Dear design office,

We equip vehicle-parts warehouses and assembly plants, and sell each one a fleet. We need a driverless pallet vehicle for our catalogue, about 120 a year. It takes one loaded pallet from a station, drives it through the hall and hands it over sideways at another station, on its left or its right.

The pallet is 1,650 x 1,200 x 140 mm with a flat underside. It travels with its 1,650 mm side along the vehicle and weighs up to 1,000 kg with its load. Our stations carry it at 685 mm above the floor on three lines, one at its middle and one 700 mm to each side. The station ends 50 to 80 mm from your deck. Pallets may arrive up to 20 mm off line. They must cross at 0.15 m/s or more, and must not leave the vehicle while it drives.

The vehicle may be up to 2,550 mm long and 1,700 mm wide over everything. Some aisles are only 2,500 mm wide, and it must change lanes there without turning round. It drives at 1 m/s, starts fully laden on a 2% slope, and copes with height differences of 10 mm in the floor beneath it. The halls are dry and dusty.

One charge lasts an eight-hour shift; our chargers are 48 V. People walk in the same aisles, so the vehicle must satisfy ISO 3691-4. A vehicle that has gone flat must still be movable.

Our service hoist lifts 1,250 kg, and the empty vehicle has to hang on it. The battery and the drives must come out without taking off the part that carries the pallet.

Kind regards,
Product manager, warehouse vehicles

---

**What the hall and the pallet ask**

The pieces, ballast included, add up to an estimated 1,013 kg, against a planning figure of 800 kg. I use 1,013 kg for loads, so the laden vehicle weighs 2,013 kg. Four cases decide the design: starting on the slope, a floor that leaves only two supports bearing, a pallet hanging on one edge of the deck, and a skewed pallet running into a stop.

**Moving in a 2,500 mm aisle**

1. *Two steered drive wheels on the centreline, 1,200 mm apart.* Two fixed wheels driven at different speeds would be simpler, but that vehicle must turn to change lanes. The bumper corners sweep a circle of 2,705 mm, and at the permitted length and width it would be larger still. Four wheels with slanting rollers could move sideways, but each would put 2,013 x 9.81 / 4 = 4.9 kN on the floor through one small roller. Each of my wheels steers ±110°, so the vehicle drives lengthwise, sideways or slantwise.

2. *Casters carry the load; springs press the drive wheels down.* Six rigid wheels would leave a drive wheel in the air over a 10 mm hollow. Each drive unit slides ±15 mm on four posts. Four springs of 15.2 N/mm, preloaded 24 mm, give 1.46 kN. With the unit's 0.59 kN, the tyre presses with 2.05 kN.

3. *Four twin-wheel casters rated at 1,000 kg.* They carry (19.7 - 4.1) / 4 = 3.9 kN each, or 7.8 kN if only a diagonal pair bears. If both drive wheels also stand 10 mm low, that pair carries 8.4 kN each. Casters for 800 kg, with wheels 40 mm wide, end at 7.8 kN; these have wheels 50 mm wide and bear 9.8 kN. Their diameter is 125 mm and their trail 40 mm, so they sweep 114 mm about the swivel, and the sills stand 118 mm away: larger ones would strike them.

4. *Traction.* The slope takes 395 N, rolling at 2% another 395 N, and 0.3 m/s² takes 604 N. That is 1,394 N x 0.1 m / 2 = 70 N m per wheel. A 1 kW motor with a 30:1 reducer gives 85 N m.

5. *Steering.* On a 72 mm wide tread the mean scrub arm is about 18 mm. At full spring compression the tyre presses with 2.96 kN, so friction of 0.8 asks about 43 N m. A 400 W motor through 50:1 and an 18-to-90 gear pair is rated at 120 N m. A crossed-roller bearing, 90 x 210 x 25, carries the wheel's fork.

**Handing over at 685 mm**

6. *Three duplex chains on the stations' own lines.* Powered rollers at 100 mm pitch would need about 14 rollers and 28 bearings. The chains need one shaft, three driven sprockets and three idlers. With 17 teeth the noses are small, and they stand 33 mm beyond the bumper to reach the station.

7. *Conveyor drive.* With friction of 0.24 on polyethylene, the pallet needs 9.81 x 0.24 = 2.35 kN, or 102 N m at a radius of 43.2 mm. The 750 W motor with its 70:1 reducer is rated at 120 N m.

8. *Levelling.* The conveyor is a separate welded frame on eight M16 studs, so its height can be matched to the stations. A strut carries each outer foot's load straight down to a caster girder.

**Keeping the pallet aboard**

9. *Two rising blades on each side.* One central blade would let the pallet turn about it. Two, 630 mm apart, hold it square and rise between the chains. They stand 75 mm above the chains and drop 80 mm. A self-locking worm motor lifts both: 118 N x 0.044 m = 5.2 N m of its 9.

10. *Blade brackets of 20 mm S355.* I allow 8 kN for a skewed pallet on one blade with the chains still pulling. At the row of tapped holes beside the pinion window 108 mm of width remains, so 8,000 x 191.5 / (108 x 20² / 6) = 213 MPa. The upper row of countersunk bolts, 234.5 mm below the load, sees about 245 MPa; this plate yields at 345 MPa.

11. *Tapered polyethylene guides at both ends.* They leave 13 mm each side of the pallet, and 24 mm at their tips for one that arrives off line.

**A frame for 120 a year**

12. *Sawn tube, laser-cut plate and folded sheet, welded in a jig.* Castings or press tools would not repay their tooling at this number. Bulkheads are 6 mm S355; top rails and caster girders are folded from 8 mm S235. The vehicle frame's threads are cut after welding, so distortion does not move them.

**People, power and cables**

13. *Scanners first, bumper second.* Two scanners in opposite corners watch the floor all round. The bumper cannot guard the chain noses, so two side scanners look along the flanks about 140 mm below them. Stop buttons, bumper strips and scanners act in two channels.

14. *A 48 V, 120 Ah battery low in the middle bay.* It slides out to the left, seen from the front. A fuse, an isolator and two contactors in series feed the drives. With a flat battery, 24 V fed in at the rear panel frees the brakes.

15. *Cables.* They run through rubber-lined windows in the bulkheads. Each pair of traction cables lies in a coil of one and a half turns about the steering axis, which winds and unwinds with the wheel.

**Making**

- Sills, deck beam, base rails, tracks, struts, ballast bars and lugs: sawn. Straight or mitred ends and plain sections suit the saw.
- Bulkheads, stop and switch brackets, strand plates: laser-cut flat.
- Covers, cabinets, girders, top rails, conveyor motor bracket: laser-cut and folded, with holes clear of the bends.
- Posts, axles, bushes, washers: turned; axle seats ground.
- Steering gears and pinions: turned and hobbed.
- Wheel cheeks, post beams, carrier plates: sawn or laser-cut, then milled where bearings or posts seat.
- Bumper: aluminium and EPDM profiles, mitred.
- Guides and wear strips: sawn polyethylene.
- Bought: gearmotors, bearings, wheels, casters, chains, profile rails, battery, drives, controllers, sensors.

**Assembly and service**

1. Weld the frame, with the ballast bars between the middle bulkheads and the struts in before the top rails; drill, tap and coat it.
2. Fit the casters and the battery tray.
3. Build each drive unit on the bench and raise it onto its posts; tighten the post beams once the posts are in line.
4. Fit drives and power gear, slide in the battery, lay the cables, close the deck and the sides.
5. Lower the finished conveyor onto its studs and level it.
6. Fit cabinets, scanners, bumper and end covers; test every stop device.

For service, the vehicle is hoisted and set down on stands under its frame, so nobody works beneath a hanging load. With the jack already under it, a drive unit is lowered off its posts once the rebound washers are off; its springs still push for the first 9 mm. The conveyor stays on.

**Check against the brief**

| Target | Verdict |
|---|---|
| 1,000 kg pallet | Met by calculation: casters at 7.8 of 9.8 kN on a diagonal, and 8.4 kN with both drive wheels 10 mm low as well (point 3); this and tipping to be tested |
| Length 2,550, width 1,700 mm | Met: 2,290 and 1,506 mm, or under 1,606 mm wide with nose edges that fit a 50 mm gap |
| Lane change in 2,500 mm | Met: moves sideways, with 2,500 - 1,506 = 994 mm of room. Even centred, that is under the 0.5 m a side that ISO 3691-4 asks where people walk, so these aisles must be planned with you as hazard zones |
| 1 m/s | Met within 1%: 95 rpm gives 0.995 m/s; the speed monitor trips above 1 m/s, so that margin is to be tested |
| 2% slope, 10 mm floor | Slope torque met, 70 of 85 N m; grip to be tested. The springs follow a 10 mm hollow, but a sharp 10 mm edge is missed from a standstill: two casters ask 2 x 3.9 x 0.65 = 5.1 kN, and the drives pull 3.0 kN at their peak. If your halls have such edges, they need ramps: caster wheels that could climb them, about 300 mm across, do not fit under this frame |
| Height 685 mm, three lines, gap | Height and lines met: chains at 0 and ±700 mm, height adjustable; whether the nose edges fit the gap is still to be checked |
| 20 mm off line | Not yet shown: the guides take 24 mm, and the vehicle's own docking error, still to be worked out, must fit in the other 4 mm; otherwise they must stand wider apart |
| Crossing at 0.15 m/s | Met: 0.19 m/s, to the left or the right as the motor turns |
| Pallet stays aboard | Blade brackets hold by calculation; the rest of the load path and hard stops to be tested |
| Eight hours at 48 V | To be tested: 5.76 kWh allows 720 W on average if the battery is run empty; the draw over your routes has first to be calculated, and I have to ask whether your chargers suit a LiFePO4 battery |
| ISO 3691-4 | Not yet met: the chain noses lack a stop edge; to be tested and assessed, tipping included, once they have one |
| Dry, dusty halls | To be tested: the drive-wheel, steering, conveyor-shaft and idler bearings are sealed; in the cabinets, where an open grille and open grommets would let dust in, a membrane lies behind the sounder grille and split grommets like the deck's close round the cables |
| Movable when flat | Met: brakes freed from outside supply, and it rolls the way its wheels point; it can also be charged where it stands |
| Hoist 1,250 kg | Met on mass, about 1,013 kg, which leaves 237 kg for the nose edges and the lifting gear; the slings must hang upright from a spreader frame, or they foul the cabinets |
| Battery and drives out | Met by layout: battery to the left, drive units downward; reach to the battery's bolts to be tested |

**What I accept**

- The vehicle carries ballast against tipping. A full pallet resting only on one side's noses tips with 9.81 x (0.702 - 0.485) = 2.13 kN m. The casters hold with (9.94 - 4.10) x 0.485 = 2.83 kN m, and about 2.67 once uneven masses are counted, a quarter more than the pallet's. Six steel bars under the battery, 95 kg in all and spread evenly about the centreline, give 95 x 9.81 x 0.485 = 0.45 kN m of this; without them about 2.2 would be left, which is too thin. At the planned 800 kg it would tip, so the vehicle must not get lighter, and station heights must match. The bars also load the casters and ask for more grip on the slope.
- With a drive wheel 10 mm down, its load falls to 1.44 kN. The slope start then needs friction of 0.48 instead of 0.34. This stays open: if a dusty floor gives less, the drives must be set to start more gently, as climbing without acceleration needs only 0.27.
- The chain noses rely on the side scanners alone. These miss an arm above their plane, so each nose needs a pressure-sensitive edge that stops the vehicle; its depth has to suit both the gap to the station and the 22 mm of a laden stop, and its holder has to clear the running chain. Both have still to be worked out.
- The bumper has 24 mm of give after it switches; a laden stop from 0.15 m/s should take 22 mm, still to be tested. Docking is therefore slow.

You will not find the nose edges in the model that follows yet. They must be in before I release it for building.

design.py (build123d, millimetres) builds the pieces and their assembly, and ends with product, the parts list, where each made piece names the folder of its shop programs. Its other words: bodies: what moves as one, the first standing still; joins: how the copies of a body hold; joints: a tree, each at 0 in the pose drawn; stops: copies that meet at the end of a range; couples: gears, screws, belts and cables; rolls: how it runs on the floor; springs: their two ends; cables: drawn only; order: each copy with the way it comes from, and how far; show: about six seconds of the product at work; along: threaded on before the wire is fixed; carries: the load of its use; yearly: how many are made in a year; spec: the ratings, loads, sizes and flows of such a product; drives: what moves each axis; tools: tool points with their payload. Part 1 of 5:

FILE: design.py
"""Heavy-load pallet AGV: two sprung, steered drive wheels, four casters, and a three-strand chain deck with lifting stops."""

import math

from build123d import *


# Body. x runs across, y along (the screen looks toward -y), z up. The rear half is the front half turned about z.
WIDTH, LENGTH, BASE_TOP = 1350, 2200, 400
SKIN, DECK_T = 2, 2
FRAME_X, FRAME_Y, FRAME_TOP = WIDTH / 2 - SKIN, LENGTH / 2 - SKIN, BASE_TOP - DECK_T
SILL_W, SILL_H, SILL_WALL, SILL_R, SILL_TOP = 30, 70, 3, 6, 100
SILL_Z = SILL_TOP - SILL_H / 2
CORNER, SCAN_CORNER, CORNER_T = 90, 150, 4  # legs of the cut corners
SIDE_SILL_ENDS = (CORNER - FRAME_Y - SILL_W / 2, FRAME_Y - SCAN_CORNER + SILL_W / 2)
END_SILL_ENDS = (SCAN_CORNER - FRAME_X - SILL_W / 2, FRAME_X - CORNER + SILL_W / 2)
NOSE_Y, NOSE_Z, NOSE_LIP = 975, 160, 95  # where an end cover begins, its underside, the depth of its lower lip
NOSE_SCREW_Y, NOSE_TOP_X, NOSE_LOW_X = 1035, 210, 420
EYE_X, EYE_Y, EYE_COLLAR = 635, 998, 30
LUG_L, LIFT_LUG, COVER_LUG = 75, (60, 20), (40, 8)
COVER_L, COVER_Y, COVER_Z, COVER_LIP = 973, 488, 80, 25
COVER_SCREW_Y, COVER_SCREW_Z = (-442, 0, 442), (88, 350)
ISOLATOR_AT, PULL_AT, CHARGE_AT = (-574, 224), (-442, 267), (-136, 148)  # y, z on the service hatch
PULL_PITCH, CHARGE_PITCH, CONTACT_PITCH, PANEL_HOLE = 50, 146, 36, 22.3  # 22.3: IEC 60947-5-1 panel hole
CHARGE_PLATE, ISOLATOR_GAP, HATCH_GAP = (170, 78, 10), 64, 2  # the hatch clears the isolator's lever and the collector
ISOLATOR_BRACKET, CHARGE_BRACKET = (70, 240), (170, 100)  # they stand on the sill behind the hatch
INLET_Z, INLET_D = 232, 32  # for a charger's plug, behind the hatch
LAMP_X, LAMP_Y = 622, 1076
SCANNER_Z, SCANNER_W, SCANNER_AXIS, SCANNER_PITCH, LEAD_HOLE = 76, 80, 43, 96, 16
SENSOR_AT, SENSOR_EAR, SENSOR_D, SENSOR_THREAD = (36, 55), 46, 34, 18  # along and up from the middle of a corner plate
BUMPER_Z, BUMPER_H, BUMPER_OUT, RAIL_D, RAIL_BACK, MITRE_GAP = 44, 32, 47, 10, 2.5, 0.3
SIDE_RAIL_SCREWS, END_RAIL_SCREWS = (-900, -450, 0, 450, 900), (-490, 0, 490)
SIDE_LEAD, END_LEAD, RAIL_HOLE = 1050, -625, 10  # where the leads leave the bumper

# Frame
BULK_T, HEAVY_T, HEAVY_R = 6, 8, 10
AXLE_Y, GIRDER_L = 600, 738
END_BULK_Y, MID_BULK_Y = AXLE_Y + GIRDER_L / 2, AXLE_Y - GIRDER_L / 2  # the faces that the girders meet
TOP_RAIL_W, TOP_RAIL_H = 118, 75
GIRDER_X, GIRDER_Z, GIRDER_H, GIRDER_FOOT, GIRDER_HEAD = 380, 195, 178, 220, 80
RIB_T, RIB_H = 10, 40
STRUT_W, STRUT_L = 20, FRAME_TOP - GIRDER_Z - 2 * HEAVY_T
LANE_X, LANE_Z, LANE = 510, 345, (80, 64, 15)  # the cable lanes beside the top rails
POWER_X, POWER_Z, POWER_WINDOW = 560, 260, (120, 90, 20)  # for the battery's leads
RELIEF_X, RELIEF_Z, RELIEF = 180, 265, (310, 200, 30)  # windows that lighten the bulkheads
LOW_RELIEF_Z, LOW_RELIEF, TAG_LEAD_AT = 85, (310, 60, 25), (480, 70)
SIDE_RELIEF_AT, SIDE_RELIEF, FOOT_RELIEF_AT, FOOT_RELIEF = (510, 256), (180, 66, 20), (112, 280), (140, 120, 30)
STATIONS, STATION_Z, STATION_HOLES = (-240, 0, 240), 70, ((-80, -20), (80, 20))  # places for drives on a girder's web
WEB_SLOT_Z, WEB_SLOT = 131, (170, 22, 11)
CASTER_X, CASTER_Y, CASTER_HOLES, CASTER_D, CASTER_TRAIL, CASTER_T = 525, 725, (80, 105), 125, 40, 8  # ISO 22883 plate 140 x 110
CASTER_W, CASTER_GAP = 50, 14  # each of its twin wheels, and the room between them
DECK_X, DECK_SCREW_X, DECK_SCREW_Y, GROMMET_D = 648, 630, (60, 400, 790), 60
DECK_PORT_Y, DECK_LEADS = 120, {"stop": (7, (8, 12)), "encoder": (6, (6, -11)), "motor": (9, (-9, 0))}  # diameter and place in a deck grommet
DECK_BEAM, DECK_BEAM_L, SEAM, SEAL = (60, 30, 2, 4), 2 * (FRAME_X - TOP_RAIL_W), 6, (16, 2)  # under and in the joint of the deck plates
SEAM_SCREWS = [(x, -18) for x in (-450, -150, 150, 450)]
DECK_OPENING, LID, LID_SCREWS = (660, 190, 20), (720, 220, 10), (690, 90)  # over each drive unit
TRAY_L, TRAY_T, TRAY_H, TRAY_SCREW_X, TRAY_SCREW_Z = 1280, 3, 50, (-560, -190, 190, 560), 132
TRAY_TOP = SILL_TOP - 1  # the battery slides in over the left sill and meets no edge
TRAY_GAP, TRAY_LUG, TRAY_LUG_X = 6, (40, 40, 8), (-560, 0, 560)  # the tray is so much narrower than its bay, and lies on lugs
BALLAST, BALLAST_X, BALLAST_Z = (150, 2 * (MID_BULK_Y - BULK_T), 30), (215, 370, 566), 34  # clear of the tag reader and of its lead's grommet
CHARGE_GEAR = ((510, -30), (510, 110))  # contactor and fuse, on the tray
BATTERY, BATTERY_HOLES, BATTERY_FOOT = (760, 400, 205), (792, 300), 6
TAPE_Z, TAPE_PITCH, TAG_PITCH = 50, 140, 96
STRAP_X, STRAP_W, STRAP_T, STRAP_R, STRAP_TAIL = 250, 25, 3, 15, 80
BACKPLATE, BACKPLATE_GAP = (680, 90, 5), 10
POWER_GEAR = {"Fuse": 240, "Contactor": (70, -70), "Distributor": -240, "Control fuse": 141}
GEAR_PITCH, SMALL_PITCH, EAR_T = 96, 68, 5

# Cabinets
CAB_W, CAB_D, CAB_H, CAB_Y = 1340, 100, 340, 850
CAB_T, CAB_LIP, CAB_FLOOR, CAB_MID = 3, 28, 94, -50
CAB_BOLT_X, CAB_BOLT_PITCH = 620, 28
GUIDE_POST, GUIDE_POST_X, GUIDE_POST_FOOT = (6, 90, 322), 655, (50, 80)
CAB_BOLT_Y = [v - CAB_T - GUIDE_POST[1] / 2 for v in (-CAB_BOLT_PITCH / 2, CAB_BOLT_PITCH / 2)]
SHELL_SCREW_Y, SHELL_SCREW_X, SHELL_SCREW_Z = -18, (-620, -210, 210, 620), (50, 290)
SCREEN, SCREEN_GLASS, SCREEN_CUT, SCREEN_HOLES, SCREEN_Z = (300, 210), (250, 172), (264, 184), (284, 150), 126
GRILLE_X, GRILLE_Z, GRILLE_COUNT, GRILLE_PITCH, GRILLE_D = 438, 188, (13, 8), 10, 5
MEMBRANE = (140, 90, 0.5)
TOWER_X, TOWER_D, TOWER_BASE, TOWER_TIER, BUTTON_X, GUARD_T = 425, 45, 60, 45, 500, 3
BOARD, BOARD_R, BOARD_AT, STANDOFF_D, STANDOFF_L, PLUG_H = (160, 100, 1.6), 3, (-300, 180), 4.2, 10, 10
BOARD_HOLES = [(x, y) for x in (-75, 0, 75) for y in (-45, 45)]
LOWER_PLUGS = ("left lamp", "tape", "trunk", "drives", "supply", "left cell", "link", "right cell", "panel", "corner", "right lamp")
UPPER_PLUGS = ("safety", "tower", "sounder", "controller")
BOARD_PLUGS = {name: (pitch * (k - (len(row) - 1) / 2), y) for row, pitch, y in ((LOWER_PLUGS, 12, -30), (UPPER_PLUGS, 30, 30)) for k, name in enumerate(row)}  # JST XH
SAFETY_AT, CONTROL_AT, UNIT_PITCH = (-590, 170), (250, 170), 130
CAB_PORT_AT = (-170, 50)
CONTROLS_X, CONTROLS_Z = {"reset": -90, "mode": -30, "release": 30, "pendant": 90}, 240  # on the rear shell
GUIDE_L, GUIDE_T, GUIDE_H, GUIDE_Z, GUIDE_SCREWS = 1320, 12, 40, 305, (-500, -170, 170, 500)  # 13 clear of the pallet on each side
GUIDE_TAPER, GUIDE_TIP = 150, 1  # it leads in a pallet that comes 24 aside

# Drive unit
WHEEL_D, WHEEL_W, RIM_D = 200, 80, 170
WHEEL_Z = WHEEL_D / 2
CHEEK_IN, CHEEK_T, CHEEK_R, CHEEK_W, CHEEK_EAR, CHEEK_BORE = 44, 30, 62, 188, 20, 55
CHEEK_BOLT_Y, CHEEK_DOWEL_Y, FLANGE_PCD, FLANGE_D, FLANGE_T = 82, 36, 106, 124, 10
PILOT_L, SHIM_T = 4, 0.5  # the shim is chosen to leave the axle 0.03 of end play
SEAL_Z, CONE_Z = 1, 9  # from the inner face of a cheek
GEAR_Z, GEAR_W, STEER_MODULE, GEAR_TEETH, PINION_TEETH = 204, 18, 3, 90, 18
BACKLASH = 0.15
PINION_X = STEER_MODULE * (GEAR_TEETH + PINION_TEETH) / 2
RING_Z, RING_H, RING_BORE, RING_D, RING_PCD, RING_SINK = 224, 25, 90, 210, (112, 187), (14, 8.6)  # crossed-roller bearing RU148
CARRIER, CARRIER_Z, CARRIER_RECESS, CARRIER_BORE = (420, 340, 15), 247, 2, 150
CARRIER_TOP, RING_SEAT = CARRIER_Z + CARRIER[2], RING_D + 0.15
STEER_RANGE, DOG_R, LIMIT_ANGLE, STOP_ANGLE = 110, 116, 116, 126  # the switches trip at 113, the pins meet at 120
PIN_D, PIN_L, DOG_TOP, SENSING_GAP, SWITCH_L = 12, 36, CARRIER_Z - 3, 2, 55
STEER_PILOT, STEER_HOLES, STEER_MOTOR_Z = 60, 72, 76
POST_X, POST_Y, POST_D, SPRING_TRAVEL = 170, 130, 25, 15
BEAM, BEAM_Z, BEAM_BOLT_X, BEAM_BOLT_PITCH = (910, 60, 25), GIRDER_Z + GIRDER_H, 430, 32
POST_SEAT, BUSH_D, BUSH_L, BUSH_FLANGE, BUSH_PCD = 16, 44, 130, (70, 8), 58
BALL_BUSHING, BALL_BUSHING_SINK = (35, 40), 1  # KH2540, one in each end of a guide bush
BUSH_TOP = BEAM_Z - SPRING_TRAVEL - CARRIER_Z  # above the carrier's underside; at full travel it meets the beam
BUSH_FOOT = BUSH_TOP - BUSH_L
POST_L = BUSH_L + 2 * SPRING_TRAVEL
SPRING_WIRE, SPRING_D, SPRING_COILS, SPRING_FREE, SPRING_L = 6, 60, 5.5, 135, BEAM_Z - CARRIER_TOP
TRACTION_RATIO, STEER_RATIO, CONVEYOR_RATIO = 30, 50, 70
PIN_PRESS = 0.03  # holes for pins that must stay in are reamed so much under size
KEYS = {35: (10, 8, 5), 30: (8, 7, 4), 25: (8, 7, 4), 20: (6, 6, 3.5), 16: (5, 5, 3)}  # DIN 6885 by shaft: width, height, depth in the shaft
WHEEL_KEY_L, AXLE_KEY_L, AXLE_KEY_Z, PINION_KEY_L, STOP_KEY_L, SPROCKET_KEY_L = 56, 32, 98, 16, 25, 40

# Turned pieces: steps of (diameter, from, to) along z, outside and inside
AXLE_STEPS = [(30.02, -70, -53), (42, -53, -40), (34.96, -40, 39.5), (30.02, 39.5, 70), (24.97, 70, 120)]
SPACER_STEPS, SPACER_BORE = [(42, 0, 13)], [(30.1, 0, 13)]
CAP_STEPS, CAP_BORE = [(CHEEK_BORE - 0.05, SHIM_T - PILOT_L, 0), (FLANGE_D, 0, FLANGE_T)], [(46, SHIM_T - PILOT_L, 0)]
GEAR_STEPS = [(STEER_MODULE * (GEAR_TEETH + 2), 0, GEAR_W), (128, GEAR_W, RING_Z - GEAR_Z), (RING_BORE - 0.05, RING_Z - GEAR_Z, 24)]
GEAR_BORE, GEAR_FLOOR, SLOT_W, SLOT_END, SLOT_OPENS = 70, 3, 26, -102, -65
PINION_STEPS, PINION_BORE = [(STEER_MODULE * (PINION_TEETH + 2), 0, 20)], [(20, 0, 20)]
POST_STEPS = [(POST_D, -POST_L, POST_SEAT)]
BUSH_STEPS = [(BUSH_D, BUSH_FOOT, -BUSH_FLANGE[1]), (BUSH_FLANGE[0], -BUSH_FLANGE[1], 0), (BUSH_D - 0.04, 0, CARRIER[2]), (BUSH_D - 1, CARRIER[2], BUSH_TOP)]
BUSH_WAIST = (BUSH_FOOT + BALL_BUSHING[1] + BALL_BUSHING_SINK, BUSH_TOP - BALL_BUSHING[1] - BALL_BUSHING_SINK)
BUSH_BORE = [(BALL_BUSHING[0] - 0.015, BUSH_FOOT, BUSH_WAIST[0]), (POST_D + 3, *BUSH_WAIST), (BALL_BUSHING[0] - 0.015, BUSH_WAIST[1], BUSH_TOP)]
WASHER_STEPS, WASHER_BORE = [(BUSH_D, 0, 6)], [(11, 0, 6)]
TAP_DEPTH = {4: (10, 13), 5: (12, 16), 6: (14, 18), 8: (16, 21), 10: (22, 28)}  # blind holes: thread, drill
PITCH = {3: 0.5, 4: 0.7, 5: 0.8, 6: 1, 8: 1.25, 10: 1.5, 12: 1.75, 16: 2}
RIVET_NUTS = {5: (7, 11), 6: (9, 14), 8: (11, 16)}  # flush type: hole, length
CLEAR = {3: 3.4, 4: 4.5, 5: 5.5, 6: 6.6, 8: 9, 10: 11, 12: 13.5, 16: 17.5}

# Conveyor. Chain ISO 606 10B-2 with straight plates
DECK_Z, STRAND_Y, STRAND_GAP, STRAND_T = 685, (-700, 0, 700), 50, 8
CHAIN_P, CHAIN_H, PLATE_H, ROLLER_D, CHAIN_W, ROW_PITCH, TOOTH_W = 15.875, 15, 14.73, 10.16, 36, 16.6, 9
CARRY_TEETH, MOTOR_TEETH, CARRY_LINKS, MOTOR_LINKS, SPROCKET_W = 17, 13, 194, 48, 44
TOOTH_RELIEF = (2, 8)  # side relief of ISO 606: 0.13 pitch at the tip, and its height; a cone for the arc
CARRY_R = CHAIN_P / 2 / math.sin(math.pi / CARRY_TEETH)
SHAFT_X, SHAFT_Z = (CARRY_LINKS - CARRY_TEETH) * CHAIN_P / 4, DECK_Z - CHAIN_H / 2 - CARRY_R
STRAND_OUT, STRAND_FOOT, STRAND_NOSE_R = STRAND_GAP / 2 + STRAND_T, 655, 46
STRAND_WINDOW, STRAND_WINDOW_X, STRAND_WINDOW_DROP = (320, 88, 25), (-350, 0, 350), 53
BASE_RAIL, BASE_RAIL_X, BASE_RAIL_TOP, BASE_RAIL_L = (70, 50, 4, 6), 597, 505, 1520  # a box, for the twist that the pallet stops put into it
FOOT, FOOT_X, FOOT_Y, FOOT_PITCH, STUD_L = (50, 100, 16), 577, (170, 620), 68, 125
TRACK_L, TRACK_H, TRACK_WALL = 1280, 30, 3
STRIP_L, STRIP_W, STRIP_T, STRIP_SINK, STRIP_SCREWS = 1300, 40, 10, 2, range(-600, 601, 200)
RIDGE_W, RIDGE_H = 9, 2.2  # a ridge of the wear strip stands between the inner plates of each row, 9.65 apart
TRACK_TOP = DECK_Z - CHAIN_H - STRIP_T
SHAFT_D, SHAFT_L, HOUSING_T, INSERT_L, LOCK_SCREW_Z = 30, 1456, 13, 40.2, 35
FLANGE_BEARING_BOLTS = [(50, -20), (50, 20), (79, 0)]  # bracket unit UCFB206
SHAFT_BEARINGS = ((STRAND_Y[0], 1), (STRAND_Y[1], -1), (STRAND_Y[2], -1))  # strand and side
SLEEVE_D, SLEEVE_WALL, SLEEVE_L, SLEEVE_Y = 36, 2.5, 541, (-350, 305.5)  # loose on the shaft between the strands, with room to grow when warm
MOTOR_Z, MOTOR_CHAIN_Y, MOTOR_FACE_Y, MOTOR_BOLT_Y, MOTOR_BOLT_PITCH = 600, 600, 562, 639, 70
MOTOR_SPAN = (MOTOR_LINKS - MOTOR_TEETH) * CHAIN_P / 2
MOTOR_X = math.sqrt(MOTOR_SPAN**2 - (SHAFT_Z - MOTOR_Z) ** 2) - SHAFT_X
MOTOR_BEAM, MOTOR_BEAM_Y, BRACKET_W, BRACKET_H, GUARD_PITCH = (130, 790, 12), 350, 136, 163, 80
BRACKET_T, BRACKET_R, BRACKET_FOOT = 12, 20, 96
MOTOR_BEAM_WINDOW, MOTOR_BEAM_WINDOW_Y = (70, 440, 20), 290
PAN_FACETS, PAN_ENDS, PAN_POSTS, PAN_POST_L = (90, 135, 180, 219, 258), (206, 219), ((108, -13), (162, -29)), 100  # the sprocket guard, about the shaft
TAKE_UP, TONGUE, TAKE_UP_SLOT = (60, 45, 25), (24, 16, 10), (50, 16.6, 3)
JACK_BLOCK, JACK_X, JACK_L, JACK_SET = (20, 30, 20), 628, 80, 14
JACK_OFF = JACK_BLOCK[1] / 2  # room for a spanner beside the plate
JACK_REACH, MOTOR_JACK_Y = SHAFT_X - TAKE_UP[0] / 2 + JACK_SET - JACK_X, MOTOR_FACE_Y + BRACKET_T  # the motor's jack screw meets its bracket in the bend
IDLER_L = STRAND_GAP - 2  # 1 clear of each strand plate
IDLER_PIN_STEPS = [(20.01, -IDLER_L / 2, -10), (25, -10, 10), (20.01, 10, IDLER_L / 2)]
IDLER_BORE = [(41.985, -SPROCKET_W / 2, -10), (36, -10, 10), (41.985, 10, SPROCKET_W / 2)]  # two bearings 6004
SPROCKET_BORE, SET_SCREW_Z = [(SHAFT_D, -SPROCKET_W / 2, SPROCKET_W / 2)], 17.4
CELL_X, CELL_Z, CELL_PITCH, CELL_T, LINK_Y, LINK_PITCH = 560, 662, 24, 11, 100, 56
BASE_RAIL_Z, SIDE_SCANNER_Y = BASE_RAIL_TOP - BASE_RAIL[1] / 2, -120

# Pallet stops
BLADE_W, BLADE_T, BLADE_X, BLADE_Y, BLADE_Z, BLADE_TOP, BLADE_TRAVEL = 200, 10, 668, 315, 505, 760, 80  # lowered, it leaves 25 for a finger, ISO 13854
BUFFER, BUFFER_Z = (190, 84, 12), 714  # it reaches down to the slide blocks, so no gap opens under it
STOP_MODULE, STOP_TEETH, STOP_SHAFT_D, STOP_SHAFT_Z = 2, 44, 16, 553
RACK, RACK_Z, RACK_SCREWS, RACK_TAP = (25, 20, 132), 531, (21, 111), (12, 15.5)
RACK_BACKLASH = 0.4  # it takes up the scatter of the bracket's thickness
STOP_R = STOP_MODULE * STOP_TEETH / 2
STOP_SHAFT_X = BLADE_X - RACK[0] + STOP_MODULE - STOP_R
STOP_TURN = math.degrees(BLADE_TRAVEL / STOP_R)
SLIDE_V, RACK_V, PILLOW_V, DOG_V = (-72, 72), 3, 45, -20  # along y from the middle of a blade
SLIDE_Z, SLIDE_HOLES, SLIDE_BLOCK, SLIDE_SEAT = 617.5, (35, 50), (48, 104.6, 36), 13  # profile rail guide HGL25HA; the blocks ride on the blade, close under its buffer
SLIDE_RAIL_Z, SLIDE_RAIL_L, SLIDE_SCREWS = 485, 185, (45, 105, 165)  # the rails stand on the bracket
DOG_D, DOG_Z = 12, STOP_SHAFT_Z + BLADE_TRAVEL / 2
STOP_BRACKET, STOP_BRACKET_Z, STOP_WINDOW = (190, 240, 20), 430, (64, BLADE_TRAVEL + DOG_D + 0.4, 6)
STOP_BOLTS, STOP_BOLT_SINK = [(v, 488) for v in (-46, -16, 16, 46)] + [(v, 448) for v in (-46, 46)], 2
BRACKET_BACK, STOP_BRACKET_TOP = -SLIDE_BLOCK[2] - STOP_BRACKET[2], STOP_BRACKET_Z + STOP_BRACKET[1]
STOP_PAD = (180, BASE_RAIL_TOP - STOP_BRACKET_Z, BLADE_X + BRACKET_BACK - BASE_RAIL_X)
HOOD_W, HOOD_BACK, HOOD_GAP, HOOD_SCREWS = 66, 50, 4, (-20, 20)  # over a pinion: its back from the shaft, and its lid from the buffer
STOP_SHAFT_ENDS = (-BLADE_Y - HOOD_W / 2, PILLOW_V + BLADE_Y + 14)
PILLOW, PILLOW_PITCH, PILLOW_BORE, PILLOW_FOOT = (25, 20, 64), 44, STOP_SHAFT_D + 0.1, BLADE_X + BRACKET_BACK - STOP_SHAFT_X
STOP_PINION_STEPS, STOP_PINION_BORE = [(STOP_MODULE * (STOP_TEETH + 2), -10, 10), (36, 10, 25)], [(STOP_SHAFT_D, -10, 25)]
WORM_HOLES, WORM_W = ((-26, -26), (26, -26), (-26, 26), (26, 26)), 48
WORM_HUB, WORM_SCREW_Z = 26, -WORM_W / 2 - 6

# Load
PALLET, PALLET_X = (1200, 1650, 140), 55
CRATE, CRATE_NEST, CRATE_STACKS, CRATE_LAYERS = (600, 400, 200), 12, ((10, -330), (140, 220), (140, 622)), 6


# Features that the pieces share. Each works on the BuildPart that is open.

CUT = Mode.SUBTRACT
X, Y, Z = Vector(1, 0, 0), Vector(0, 1, 0), Vector(0, 0, 1)


def both(size):
    return -size / 2, size / 2


def corners(a, b):
    return [(u, v) for u in both(a) for v in both(b)]


def polar(r, angle):
    return r * math.cos(math.radians(angle)), r * math.sin(math.radians(angle))


def bolt_circle(pcd, count, start=0.0):
    return [polar(pcd / 2, start + 360 * k / count) for k in range(count)]


def across(axis, span):
    """The sketch plane at one end of a span along that axis; it looks toward the other end."""
    return {"X": Plane.YZ.offset(span[0]), "Y": Plane.XZ.offset(-span[1]), "Z": Plane.XY.offset(span[0])}[axis]


def block(x, y, z, mode=Mode.ADD):
    with Locations((sum(x) / 2, sum(y) / 2, sum(z) / 2)):
        Box(x[1] - x[0], y[1] - y[0], z[1] - z[0], mode=mode)


def boss(d, axis, span, points=((0, 0),), mode=Mode.ADD):
    with BuildSketch(across(axis, span)) as round_:
        with Locations(*points):
            Circle(d / 2)
    extrude(round_.sketch, amount=span[1] - span[0], mode=mode)


def holes(d, axis, span, points=((0, 0),)):
    boss(d, axis, span, points, CUT)


def pad(w, h, r, axis, span, points=((0, 0),), mode=Mode.ADD):
    """Rectangles with round corners; slots where r is half the width."""
    with BuildSketch(across(axis, span)) as shape:
        with Locations(*points):
            if r >= min(w, h) / 2:
                SlotOverall(max(w, h), min(w, h), rotation=90 * (h > w))
            else:
                RectangleRounded(w, h, r)
    extrude(shape.sketch, amount=span[1] - span[0], mode=mode)


def window(w, h, r, axis, span, points=((0, 0),)):
    pad(w, h, r, axis, span, points, CUT)


def prism(outline, axis, span, mode=Mode.ADD):
    with BuildSketch(across(axis, span)) as shape:
        Polygon(*outline, align=None)
    extrude(shape.sketch, amount=span[1] - span[0], dir=across(axis, span).z_dir, mode=mode)


def hexagon(flats, span, mode=Mode.ADD):
    prism(bolt_circle(flats / math.cos(math.pi / 6), 6), "Z", span, mode)


def revolved(outline, mode=Mode.ADD, at=Plane.XY):
    """An outline of (r, z) about the z axis of that plane."""
    with BuildSketch(Plane(at.origin, at.x_dir, -at.y_dir)) as section:
        Polygon(*outline, align=None)
    revolve(section.sketch, Axis(at.origin, at.z_dir), mode=mode)


def contour(steps, edge=0.5, inside=False):
    """(r, z) along steps of (d, from, to), with a lead-in chamfer on each edge that stands out."""
    way, points = -1 if inside else 1, []
    for k, (d, z0, z1) in enumerate(steps):
        r = d / 2
        before = k == 0 or way * (d - steps[k - 1][0]) > 2 * edge
        after = k == len(steps) - 1 or way * (d - steps[k + 1][0]) > 2 * edge
        points += [(r - way * edge, z0), (r, z0 + edge)] if before and edge else [(r, z0)]
        points += [(r, z1 - edge), (r - way * edge, z1)] if after and edge else [(r, z1)]
    return points


def turned(steps, bore=(), edge=0.5):
    outer = contour(steps, edge)
    revolved([(0, outer[0][1]), *outer, (0, outer[-1][1])])
    if bore:
        inner = contour(bore, edge, inside=True)
        revolved([(0, inner[0][1]), *inner, (0, inner[-1][1])], CUT)


def tapped(size, points, into, depth=None):
    """Blind tapped holes: the thread at its major diameter, then the core drill with its point."""
    thread, drill = depth or TAP_DEPTH[size]
    core = (size - PITCH[size]) / 2
    for point in points:
        revolved([(0, 0), (size / 2, 0), (size / 2, thread), (core, thread), (core, drill), (0, drill + 0.6 * core)], CUT, Plane(point, z_dir=into))


def drilled(d, depth, points, into):
    for point in points:
        revolved([(0, 0), (d / 2, 0), (d / 2, depth), (0, depth + 0.3 * d)], CUT, Plane(point, z_dir=into))


def countersunk(size, depth, points, into, sink=0):
    """For ISO 10642 heads, which lie so far under the face."""
    head, hole = 1.12 * size + sink, CLEAR[size] / 2
    for point in points:
        revolved([(0, 0), (head, 0), (hole, head - hole), (hole, depth), (0, depth)], CUT, Plane(point, z_dir=into))


def flange(a, b, out, up, length, t, r, ears=0.0):
    """A bend and its flange on the edge a to b, where the outer faces would meet. out: from the sheet toward that edge; up: the way the flange points."""
    a, b, big = Vector(a), Vector(b), r + t
    if (b - a).dot(out.cross(up)) < 0:
        a, b = b, a
    plane = Plane(a, out, out.cross(up))
    with BuildSketch(plane) as bend:
        with Locations((-big, big)):
            Circle(big)
            Circle(r, mode=CUT)
            Rectangle(big, big, align=(Align.MIN, Align.MAX), mode=Mode.INTERSECT)
    extrude(bend.sketch, amount=(b - a).length)
    with BuildSketch(plane.offset(-ears)) as leg:
        with Locations((0, big)):
            Rectangle(t, length - big, align=(Align.MAX, Align.MIN))
    extrude(leg.sketch, amount=(b - a).length + 2 * ears)


def mitre(point, outward):
    split(bisect_by=Plane(point, z_dir=outward), keep=Keep.BOTTOM)


def box_tube(w, h, wall, r, axis, span):
    pad(w, h, r, axis, span)
    window(w - 2 * wall, h - 2 * wall, r - wall, axis, span)


def key_seat(d, length, places):
    """Closed keyways on the +x side of a shaft along z."""
    w, _, deep = KEYS[d]
    window(w, length, w / 2, "X", (d / 2 - deep, d / 2 + 1), [(0, z) for z in places])


def keyway_top(d):
    _, h, deep = KEYS[d]
    return d / 2 - deep + h + 0.3


def keyway(d, span):
    block((0, keyway_top(d)), both(KEYS[d][0]), span, CUT)


def involute_teeth(module, teeth, span):
    """Cuts the gaps of a 20 degree spur gear; a tooth stands on +x."""
    pitch = module * teeth / 2
    base, root, tip = pitch * math.cos(math.radians(20)), pitch - 1.25 * module, pitch + module
    roll = lambda r: math.tan(math.acos(base / r)) - math.acos(base / r)
    half = lambda r: math.degrees(math.pi / teeth / 2 + BACKLASH / 2 / pitch - roll(pitch) + roll(max(r, base)))
    low = max(root, base)
    flank = [low + (tip - low) * k / 4 for k in range(5)]
    with BuildSketch() as gap:
        with BuildLine():
            for side in (1, -1):
                for arc in (flank[:3], flank[2:]) if root < base else (flank[::2],):
                    ThreePointArc(*[polar(r, side * half(r)) for r in arc])
                if root < base:
                    Line(polar(root, side * half(root)), polar(base, side * half(base)))
            ThreePointArc(polar(root, half(root)), (root, 0), polar(root, -half(root)))
            Polyline(polar(tip, half(tip)), polar(tip + 1, half(tip)), polar(tip + 1, -half(tip)), polar(tip, -half(tip)))
        make_face()
    with BuildSketch(across("Z", span)) as gaps:
        with PolarLocations(0, teeth, 180 / teeth):
            add(gap.sketch)
    extrude(gaps.sketch, amount=span[1] - span[0], dir=Z, mode=CUT)


def sprocket_steps(teeth):
    """The blank of a duplex sprocket. Its shoulders have the greatest shroud diameter of ISO 606, so the plates clear them and the rollers seat."""
    r = CHAIN_P / 2 / math.sin(math.pi / teeth)
    hub, tip = math.floor(10 * (CHAIN_P / math.tan(math.pi / teeth) - 1.04 * PLATE_H - 0.76)) / 10, round(2 * r + 0.75 * ROLLER_D)
    near, far = (ROW_PITCH - TOOTH_W) / 2, (ROW_PITCH + TOOTH_W) / 2
    return [(hub, -SPROCKET_W / 2, -far), (tip, -far, -near), (hub, -near, near), (tip, near, far), (hub, far, SPROCKET_W / 2)]


def sprocket_blank(teeth, bore):
    steps, (side, high) = sprocket_steps(teeth), TOOTH_RELIEF
    turned(steps, bore)
    for tip, near, far in steps[1::2]:
        for flank, way in ((near, 1), (far, -1)):
            revolved([(tip / 2 - high, flank), (tip / 2, flank + way * side), (tip / 2, flank)], CUT)


def sprocket_gap(teeth):
    """Three points on each arc of the gap on +x: flank, roller seat, flank."""
    r, seat, half = CHAIN_P / 2 / math.sin(math.pi / teeth), ROLLER_D / 2 + 0.12, 180 / teeth
    flank = [Vector(polar(r, 2 * half)) + Vector(polar(CHAIN_P - seat, half - 90 + turn)) for turn in (36, 18, 0)]
    upper = [(p.X, p.Y) for p in flank]
    lower = [(x, -y) for x, y in reversed(upper)]
    return upper, [upper[-1], (r - seat, 0), lower[0]], lower


def sprocket_teeth(teeth):
    arcs = sprocket_gap(teeth)
    with BuildSketch() as gap:
        with BuildLine():
            for arc in arcs:
                ThreePointArc(*arc)
            Line(arcs[-1][-1], arcs[0][0])
        make_face()
    with BuildSketch(across("Z", both(SPROCKET_W))) as gaps:
        with PolarLocations(0, teeth):
            add(gap.sketch)
    extrude(gaps.sketch, amount=SPROCKET_W, dir=Z, mode=CUT)


# Welded frame


def make_side_sill():
    front, rear = SIDE_SILL_ENDS
    with BuildPart() as part:
        box_tube(SILL_W, SILL_H, SILL_WALL, SILL_R, "Y", (front - SILL_W, rear + SILL_W))
        mitre((0, front, 0), X - Y)
        mitre((0, rear, 0), X + Y)
        wall = (SILL_W / 2 - SILL_WALL, SILL_W / 2)
        holes(4, "X", wall, [(y, BUMPER_Z - SILL_Z) for y in SIDE_RAIL_SCREWS])
        holes(RIVET_NUTS[6][0], "X", wall, [(middle + y, COVER_SCREW_Z[0] - SILL_Z) for middle in (-COVER_Y, COVER_Y) for y in COVER_SCREW_Y])
    return part.part


def make_end_sill():
    left, right = END_SILL_ENDS
    with BuildPart() as part:
        box_tube(SILL_W, SILL_H, SILL_WALL, SILL_R, "X", (left - SILL_W, right + SILL_W))
        mitre((left, 0, 0), -X - Y)
        mitre((right, 0, 0), X - Y)
        holes(4, "Y", (-SILL_W / 2, SILL_WALL - SILL_W / 2), [(x, BUMPER_Z - SILL_Z) for x in END_RAIL_SCREWS])
    return part.part


def make_corner_plate():
    with BuildPart() as part:
        pad(round(CORNER * math.sqrt(2)) - 2 * CORNER_T - 1, SILL_H, 2, "Z", (0, CORNER_T))
        pad(SENSOR_EAR, 2 * SENSOR_EAR, 12, "Z", (0, CORNER_T), [(SENSOR_AT[0], SENSOR_AT[1] - SENSOR_EAR / 2)])
        holes(SENSOR_THREAD + 0.5, "Z", (0, CORNER_T), [SENSOR_AT])
    return part.part


def make_scanner_plate():
    with BuildPart() as part:
        pad(round(SCAN_CORNER * math.sqrt(2)) - 2 * CORNER_T - 1, SILL_H, 2, "Z", (0, CORNER_T))
        holes(4, "Z", (0, CORNER_T), [(x, SCANNER_Z - SILL_Z) for x in both(SCANNER_PITCH)])
        holes(24, "Z", (0, CORNER_T), [(0, SCANNER_Z - SILL_Z)])  # the scanner's plug
        holes(LEAD_HOLE, "Z", (0, CORNER_T), [(0, BUMPER_Z - SILL_Z)])  # the bumper's leads
    return part.part


def gusset(corner):
    """It fills a cut corner and backs the ends of the bumper rails."""
    leg = corner - CORNER_T * math.sqrt(2) - CORNER_T
    with BuildPart() as part:
        prism([(0, 0), (leg, 0), (leg, CORNER_T), (CORNER_T, leg), (0, leg)], "Z", (0, CORNER_T))
    return part.part


def make_corner_gusset():
    return gusset(CORNER)


def make_scanner_gusset():
    return gusset(SCAN_CORNER)


def bulkhead_foot():
    return [(FRAME_X - SILL_W, SILL_TOP - SILL_H), (FRAME_X - SILL_W, SILL_TOP)]


def mirrored(half):
    return [*half, *[(-u, v) for u, v in reversed(half)]]


def make_end_bulkhead():
    through = (0, BULK_T)
    with BuildPart() as part:
        prism(mirrored([*bulkhead_foot(), (FRAME_X, SILL_TOP), (FRAME_X, FRAME_TOP - 12), (FRAME_X - 12, FRAME_TOP)]), "Z", through)
        window(*LANE, "Z", through, [(x, LANE_Z) for x in (-LANE_X, LANE_X)])
        window(*RELIEF, "Z", through, [(x, RELIEF_Z) for x in (-RELIEF_X, RELIEF_X)])
        window(*SIDE_RELIEF, "Z", through, mirrored([SIDE_RELIEF_AT]))
        holes(CLEAR[5], "Z", through, [(x, TAPE_Z) for x in both(TAPE_PITCH)])
        holes(6, "Z", through, [(STRAP_X, TAPE_Z)])  # its thread is left bare, to earth the frame
    return part.part


def make_mid_bulkhead():
    through, leg, under = (0, BULK_T), FRAME_X - HEAVY_T, FRAME_TOP - HEAVY_T
    with BuildPart() as part:
        head = [(leg, SILL_TOP), (leg, under - 14), (leg - 14, under), (FRAME_X - TOP_RAIL_W - 1, under), (FRAME_X - TOP_RAIL_W - 1, FRAME_TOP)]
        prism(mirrored(bulkhead_foot() + head), "Z", through)
        window(*LANE, "Z", through, [(x, LANE_Z) for x in (-LANE_X, LANE_X)])
        window(*RELIEF, "Z", through, [(x, RELIEF_Z) for x in (-RELIEF_X, RELIEF_X)])
        window(*LOW_RELIEF, "Z", through, [(x, LOW_RELIEF_Z) for x in (-RELIEF_X, RELIEF_X)])
        window(*POWER_WINDOW, "Z", through, [(x, POWER_Z) for x in (-POWER_X, POWER_X)])
        holes(LEAD_HOLE, "Z", through, [TAG_LEAD_AT])
        holes(6, "Z", through, [(x, TRAY_SCREW_Z) for x in TRAY_SCREW_X])
    return part.part


def deck_holes():
    """On one side of the front half: deck screws, foot bolts and cabinet bolts."""
    screws = [(DECK_SCREW_X, -y) for y in DECK_SCREW_Y]
    bolts = [(FOOT_X, v - y) for y in FOOT_Y for v in both(FOOT_PITCH)] + [(CAB_BOLT_X, y - CAB_Y) for y in CAB_BOLT_Y]
    return screws, bolts


def make_top_rail():
    """Its origin lies on the outer top edge."""
    top = (-HEAVY_T, 0)
    with BuildPart() as part:
        block((-TOP_RAIL_W, -HEAVY_T - HEAVY_R), both(2 * END_BULK_Y), top)
        flange((0, -END_BULK_Y, 0), (0, END_BULK_Y, 0), X, -Z, TOP_RAIL_H, HEAVY_T, HEAVY_R)
        for size, points in zip((6, 8), deck_holes()):
            holes(size, "Z", top, [(x - FRAME_X, side * y) for x, y in points for side in (1, -1)])
        holes(6, "X", top, [(middle + y, COVER_SCREW_Z[1] - FRAME_TOP) for middle in (-COVER_Y, COVER_Y) for y in COVER_SCREW_Y])
    return part.part


def make_girder():
    """A channel over a caster; the caster's holes stand on both sides of its middle, so that it serves all four corners."""
    web, big, (a, b) = (0, HEAVY_T), HEAVY_T + HEAVY_R, both(GIRDER_L)
    with BuildPart() as part:
        block(web, (a, b), (big, GIRDER_H - big))
        flange((0, a, 0), (0, b, 0), -Z, X, GIRDER_FOOT, HEAVY_T, HEAVY_R)
        flange((0, a, GIRDER_H), (0, b, GIRDER_H), Z, X, GIRDER_HEAD, HEAVY_T, HEAVY_R)
        holes(CLEAR[10], "Z", web, [(CASTER_X - GIRDER_X + u, y + v) for y in (AXLE_Y - CASTER_Y, CASTER_Y - AXLE_Y) for u, v in corners(*CASTER_HOLES)])
        holes(8, "Z", (GIRDER_H - HEAVY_T, GIRDER_H), [(BEAM_BOLT_X - GIRDER_X, y + v) for y in (-POST_Y, POST_Y) for v in both(BEAM_BOLT_PITCH)])
        holes(5, "X", web, [(y + u, STATION_Z + v) for y in STATIONS for u, v in STATION_HOLES])
        window(*WEB_SLOT, "X", web, [(0, WEB_SLOT_Z)])
        window(*FOOT_RELIEF, "Z", web, [(FOOT_RELIEF_AT[0], side * FOOT_RELIEF_AT[1]) for side in (-1, 1)])
    return part.part


def make_girder_rib():
    """Under the free edge of the caster's flange, from bulkhead to bulkhead."""
    with BuildPart() as part:
        block(both(RIB_T), both(GIRDER_L), both(RIB_H))
    return part.part


def make_rail_strut():
    """Stands on a girder, beside the caster, and bears the top rail under an outer levelling foot."""
    with BuildPart() as part:
        block(both(STRUT_W), both(STRUT_W), (0, STRUT_L))
    return part.part


def make_deck_beam():
    """From one top rail to the other, under the joint of the deck plates."""
    _, h, wall, _ = DECK_BEAM
    with BuildPart() as part:
        box_tube(*DECK_BEAM, "X", both(DECK_BEAM_L))
        holes(RIVET_NUTS[5][0], "Z", (h / 2 - wall, h / 2), [(x, side * y) for x, y in SEAM_SCREWS for side in (-1, 1)])
    return part.part


def make_tray_lug():
    with BuildPart() as part:
        block(both(TRAY_LUG[0]), (0, TRAY_LUG[1]), (-TRAY_LUG[2], 0))
    return part.part


def make_ballast_bar():
    """From one middle bulkhead to the other, under the battery."""
    w, length, t = BALLAST
    with BuildPart() as part:
        block(both(w), both(length), (0, t))
    return part.part


def lug(size):
    """With the hole for a screw of the end cover."""
    block(both(size[0]), (-LUG_L, 0), (-size[1], 0))
    holes(6, "Z", (-size[1], 0), [(0, NOSE_Y - NOSE_SCREW_Y)])


def make_lifting_lug():
    with BuildPart() as part:
        lug(LIFT_LUG)
        holes(12, "Z", (-LIFT_LUG[1], 0), [(0, NOSE_Y - EYE_Y)])
    return part.part


def make_cover_lug():
    with BuildPart() as part:
        lug(COVER_LUG)
    return part.part


def make_isolator_bracket():
    """About the isolator; it stands on the sill and laps behind the top rail."""
    w, h = ISOLATOR_BRACKET
    foot = SILL_TOP - ISOLATOR_AT[1]
    with BuildPart() as part:
        block(both(w), (foot, foot + h), (0, CORNER_T))
        holes(PANEL_HOLE, "Z", (0, CORNER_T))
    return part.part


def make_charge_bracket():
    """About the collector; it stands on the sill, and its ear carries the charge inlet."""
    (w, h), through = CHARGE_BRACKET, (0, CORNER_T)
    foot, inlet = SILL_TOP - CHARGE_AT[1], INLET_Z - CHARGE_AT[1]
    with BuildPart() as part:
        block(both(w), (foot, foot + h), through)
        pad(2 * INLET_D, 3 * INLET_D, 12, "Z", through, [(0, inlet - INLET_D / 2)])
        holes(INLET_D + 0.5, "Z", through, [(0, inlet)])
        holes(CLEAR[5], "Z", through, [(x, 0) for x in both(CHARGE_PITCH)])
        window(112, 48, 6, "Z", through)
    return part.part


# Covers


def make_end_cover():
    """Its origin lies in the middle of the lower front edge."""
    w, h, d, big, ears = WIDTH / 2, BASE_TOP - NOSE_Z, LENGTH / 2 - NOSE_Y - 1, 2 * SKIN, SKIN - 0.2
    with BuildPart() as part:
        block((big - w, w - big), (0, SKIN), (big, h - big))
        flange((big - w, 0, h), (w - big, 0, h), Z, Y, d, SKIN, SKIN, ears)
        flange((big - w, 0, 0), (w - big, 0, 0), -Z, Y, NOSE_LIP, SKIN, SKIN, ears)
        for side in (-1, 1):
            flange((side * w, 0, big), (side * w, 0, h - big), X * side, Y, d, SKIN, SKIN, ears)
        for size, x, y, face in ((6, EYE_X, NOSE_SCREW_Y, h - SKIN), (6, NOSE_TOP_X, NOSE_SCREW_Y, h - SKIN), (6, NOSE_LOW_X, NOSE_SCREW_Y, 0), (12, LAMP_X, LAMP_Y, 0)):
            holes(CLEAR[size], "Z", (face, face + SKIN), mirrored([(x, LENGTH / 2 - y)]))
        holes(EYE_COLLAR + 4, "Z", (h - SKIN, h), mirrored([(EYE_X, LENGTH / 2 - EYE_Y)]))  # the eyes seat on their lugs
    return part.part


def side_panel():
    """The origin lies in the middle of the outer top edge."""
    a, b = both(COVER_L)
    block((-SKIN, 0), (a, b), (COVER_Z - BASE_TOP, -2 * SKIN))
    flange((0, a, 0), (0, b, 0), Z, -X, COVER_LIP, SKIN, SKIN)
    holes(CLEAR[6], "X", (-SKIN, 0), [(y, z - BASE_TOP) for y in COVER_SCREW_Y for z in COVER_SCREW_Z])


def make_side_cover():
    with BuildPart() as part:
        side_panel()
    return part.part


def make_service_hatch():
    """It carries no lead, and lifts off over the isolator and the collector."""
    on = lambda at, v=0: (at[0] + COVER_Y, at[1] - BASE_TOP + v)
    with BuildPart() as part:
        side_panel()
        holes(ISOLATOR_GAP, "X", (-SKIN, 0), [on(ISOLATOR_AT)])
        holes(CLEAR[4], "X", (-SKIN, 0), [on(PULL_AT, v) for v in both(PULL_PITCH)])
        window(CHARGE_PLATE[0] + 2 * HATCH_GAP, CHARGE_PLATE[1] + 2 * HATCH_GAP, 6 + HATCH_GAP, "X", (-SKIN, 0), [on(CHARGE_AT)])
    return part.part


def make_deck_plate():
    through, near, far = (0, DECK_T), SEAM / 2, NOSE_Y - 0.5
    with BuildPart() as part:
        pad(2 * DECK_X, far - near, 3, "Z", through, [(0, -(near + far) / 2)])
        holes(CLEAR[5], "Z", through, SEAM_SCREWS)
        for size, points in zip((6, 8), deck_holes()):
            holes(CLEAR[size], "Z", through, [(side * x, y) for x, y in points for side in (1, -1)])
        holes(GROMMET_D + 14, "Z", through, [(x, CAB_MID - CAB_Y) for x in (-LANE_X, LANE_X)])
        holes(GROMMET_D, "Z", through, [(LANE_X, -DECK_PORT_Y)])
        window(*DECK_OPENING, "Z", through, [(0, -AXLE_Y)])
        holes(RIVET_NUTS[5][0], "Z", through, [(x, y - AXLE_Y) for x, y in corners(*LID_SCREWS)])
    return part.part


def make_deck_lid():
    """Under it lie the steering motor, its limit switches and the bolts of the slewing bearing; it comes out under the strand."""
    with BuildPart() as part:
        pad(*LID, "Z", (0, DECK_T))
        holes(CLEAR[5], "Z", (0, DECK_T), corners(*LID_SCREWS))
    return part.part


def make_cabinet_chassis():
    """Back wall and floor of a cabinet; the origin lies in the middle of the lower back edge."""
    w, h, big, wall = CAB_W / 2 - SKIN, CAB_H - SKIN, 2 * CAB_T, (-CAB_T, 0)
    with BuildPart() as part:
        block((big - w, w - big), wall, (big, h - big))
        flange((big - w, 0, 0), (w - big, 0, 0), -Z, -Y, CAB_FLOOR, CAB_T, CAB_T)
        flange((big - w, 0, h), (w - big, 0, h), Z, -Y, CAB_LIP, CAB_T, CAB_T)
        for side in (-1, 1):
            flange((side * w, 0, big), (side * w, 0, h - big), X * side, -Y, CAB_LIP, CAB_T, CAB_T)
            holes(RIVET_NUTS[5][0], "X", sorted((side * w, side * (w - CAB_T))), [(SHELL_SCREW_Y, z) for z in SHELL_SCREW_Z])
        holes(RIVET_NUTS[5][0], "Z", (h - CAB_T, h), [(x, SHELL_SCREW_Y) for x in SHELL_SCREW_X])
        holes(CLEAR[8], "Z", (0, CAB_T), [(side * CAB_BOLT_X, y) for y in CAB_BOLT_Y for side in (-1, 1)])
        holes(GROMMET_D, "Z", (0, CAB_T), [(x, CAB_MID) for x in (-LANE_X, LANE_X)])
        holes(GROMMET_D, "Y", wall, [CAB_PORT_AT])
        holes(RIVET_NUTS[5][0], "Y", wall, [(x, GUIDE_Z) for x in GUIDE_SCREWS])
        holes(3, "Y", wall, [(x, z + v) for x, z in (SAFETY_AT, CONTROL_AT, (GRILLE_X, GRILLE_Z)) for v in both(UNIT_PITCH)])
        holes(STANDOFF_D, "Y", wall, [(BOARD_AT[0] + u, BOARD_AT[1] + v) for u, v in BOARD_HOLES])
    return part.part

def cabinet_shell():
    """Face, top and ends of a cabinet, about the origin of its chassis."""
    w, big, ears, face, top = CAB_W / 2, 2 * SKIN, SKIN - 0.2, (-CAB_D, SKIN - CAB_D), (CAB_H - SKIN, CAB_H)
    block((big - w, w - big), face, (1, CAB_H - big))
    flange((big - w, -CAB_D, CAB_H), (w - big, -CAB_D, CAB_H), Z, Y, CAB_D, SKIN, SKIN, ears)
    for side in (-1, 1):
        flange((side * w, -CAB_D, 1), (side * w, -CAB_D, CAB_H - big), X * side, Y, CAB_D, SKIN, SKIN)
        holes(CLEAR[5], "X", sorted((side * w, side * (w - SKIN))), [(SHELL_SCREW_Y, z) for z in SHELL_SCREW_Z])
    holes(CLEAR[5], "Z", top, [(x, SHELL_SCREW_Y) for x in SHELL_SCREW_X])
    holes(PANEL_HOLE, "Z", top, [(x, CAB_MID) for x in (-BUTTON_X, TOWER_X, BUTTON_X)])
    holes(GRILLE_D, "Y", face, [(GRILLE_X + p.position.X, GRILLE_Z + p.position.Y) for p in GridLocations(GRILLE_PITCH, GRILLE_PITCH, *GRILLE_COUNT)])
    return face, top


def make_front_shell():
    with BuildPart() as part:
        face, _ = cabinet_shell()
        window(*SCREEN_CUT, 3, "Y", face, [(0, SCREEN_Z)])
        holes(CLEAR[4], "Y", face, [(u, SCREEN_Z + v) for u, v in corners(*SCREEN_HOLES)])
    return part.part


def make_rear_shell():
    with BuildPart() as part:
        face, top = cabinet_shell()
        holes(PANEL_HOLE, "Z", top, [(0, CAB_MID)])  # the antenna
        holes(PANEL_HOLE, "Y", face, [(x, CONTROLS_Z) for x in CONTROLS_X.values()])
    return part.part


def make_grille_membrane():
    """It lies behind the sounder's grille, lets the sound out and keeps the dust from coming in."""
    with BuildPart() as part:
        pad(*MEMBRANE[:2], 4, "Z", (0, MEMBRANE[2]))
    return part.part


def make_guide_post():
    """It stands edge-on behind the cabinet's back, and takes the push of the pallet in a hard stop."""
    (t, depth, high), (long, wide) = GUIDE_POST, GUIDE_POST_FOOT
    with BuildPart() as part:
        block((-long, -t - HEAVY_R), both(wide), (0, t))
        flange((0, -wide / 2, 0), (0, wide / 2, 0), X, Z, high, t, HEAVY_R, (depth - wide) / 2)
        holes(CLEAR[8], "Z", (0, t), [(CAB_BOLT_X - GUIDE_POST_X, y) for y in both(CAB_BOLT_PITCH)])
    return part.part


def make_pallet_guide():
    """Its back lies on y = 0."""
    with BuildPart() as part:
        prism(mirrored([(GUIDE_L / 2, 0), (GUIDE_L / 2, GUIDE_TIP), (GUIDE_L / 2 - GUIDE_TAPER, GUIDE_T)]), "Z", both(GUIDE_H))
        countersunk(5, GUIDE_T, [(x, GUIDE_T, 0) for x in GUIDE_SCREWS], -Y, STRIP_SINK)
    return part.part


# Bumper: outlines of (out from the sill, height)

RAIL_OUTLINE = [(0, 16), (RAIL_D, 16), (RAIL_D, 9), (RAIL_D - 2, 9), (RAIL_D - 2, 14), (RAIL_BACK, 14)]
EDGE_OUTLINE = [(5, 13.6), (RAIL_D - 2, 13.6), (RAIL_D - 2, 8.8), (RAIL_D, 8.8), (RAIL_D, BUMPER_H / 2), (38, BUMPER_H / 2), (44, 13), (BUMPER_OUT, 7)]
EDGE_CHAMBER = [(37.5, 8.2), (44, 8.2)]  # the contact strip lies just behind the nose, and switches in the first 3 mm
EDGE_HOLLOW = [(12, 12), (36, 12)]  # it gives 24 after that; the laden vehicle stops from 0.15 m/s in 22


def closed(half):
    return [*[(u, -v) for u, v in half], *reversed(half)]


def bumper_bar(half, reach):
    """A length along y, mitred to meet its neighbours; reach is half the length at the sill."""
    prism(closed(half), "Y", both(2 * (reach + BUMPER_OUT)))
    for side in (-1, 1):
        mitre((0, side * (reach - MITRE_GAP), 0), Y * side - X)


def bumper_rail(reach, screws, lead):
    with BuildPart() as part:
        bumper_bar(RAIL_OUTLINE, reach)
        holes(CLEAR[4], "X", (0, RAIL_BACK), [(y, 0) for y in screws])
        holes(RAIL_HOLE, "X", (0, RAIL_BACK), [(lead, 0)])
    return part.part


def bumper_edge(reach, lead):
    with BuildPart() as part:
        bumper_bar(EDGE_OUTLINE, reach)
        for hollow in (EDGE_HOLLOW, EDGE_CHAMBER):
            prism(closed(hollow), "Y", both(2 * (reach + BUMPER_OUT)), CUT)
        holes(8, "X", (EDGE_OUTLINE[0][0], EDGE_CHAMBER[0][0]), [(lead, 0)])
    return part.part


def make_side_bumper_rail():
    return bumper_rail(FRAME_Y, SIDE_RAIL_SCREWS, SIDE_LEAD)


def make_end_bumper_rail():
    return bumper_rail(FRAME_X, END_RAIL_SCREWS, END_LEAD)


def make_side_bumper():
    return bumper_edge(FRAME_Y, SIDE_LEAD)


def make_end_bumper():
    return bumper_edge(FRAME_X, END_LEAD)


# Trays and boards


def make_battery_tray():
    """It goes in loose, and is then screwed to the front bulkhead only."""
    w, big, (a, b) = MID_BULK_Y - BULK_T, 2 * TRAY_T, both(TRAY_L)
    with BuildPart() as part:
        block((a, b), (big - w, w - TRAY_GAP - big), (0, TRAY_T))
        for edge, out in ((-w, -Y), (w - TRAY_GAP, Y)):
            flange((a, edge, 0), (b, edge, 0), out, Z, TRAY_H, TRAY_T, TRAY_T)
        holes(CLEAR[6], "Y", (-w, TRAY_T - w), [(x, TRAY_SCREW_Z - TRAY_TOP + TRAY_T) for x in TRAY_SCREW_X])
        holes(RIVET_NUTS[5][0], "Z", (0, TRAY_T), [(x, y + v) for x, y in CHARGE_GEAR for v in both(GEAR_PITCH)])
        holes(RIVET_NUTS[8][0], "Z", (0, TRAY_T), corners(*BATTERY_HOLES))
        holes(3, "Z", (0, TRAY_T), [(0, y) for y in both(TAG_PITCH)])
    return part.part


BACKPLATE_HOLES = [(y + u, v) for y in (STATIONS[0], STATIONS[2]) for u, v in STATION_HOLES]
GEAR_PLACES = (POWER_GEAR["Fuse"], *POWER_GEAR["Contactor"], POWER_GEAR["Distributor"])


def make_backplate():
    through = (0, BACKPLATE[2])
    with BuildPart() as part:
        pad(*BACKPLATE[:2], 6, "Z", through)
        holes(CLEAR[5], "Z", through, BACKPLATE_HOLES)
        holes(5, "Z", through, [(x + u, 0) for x in GEAR_PLACES for u in both(GEAR_PITCH)] + [(POWER_GEAR["Control fuse"], v) for v in both(SMALL_PITCH)])
    return part.part
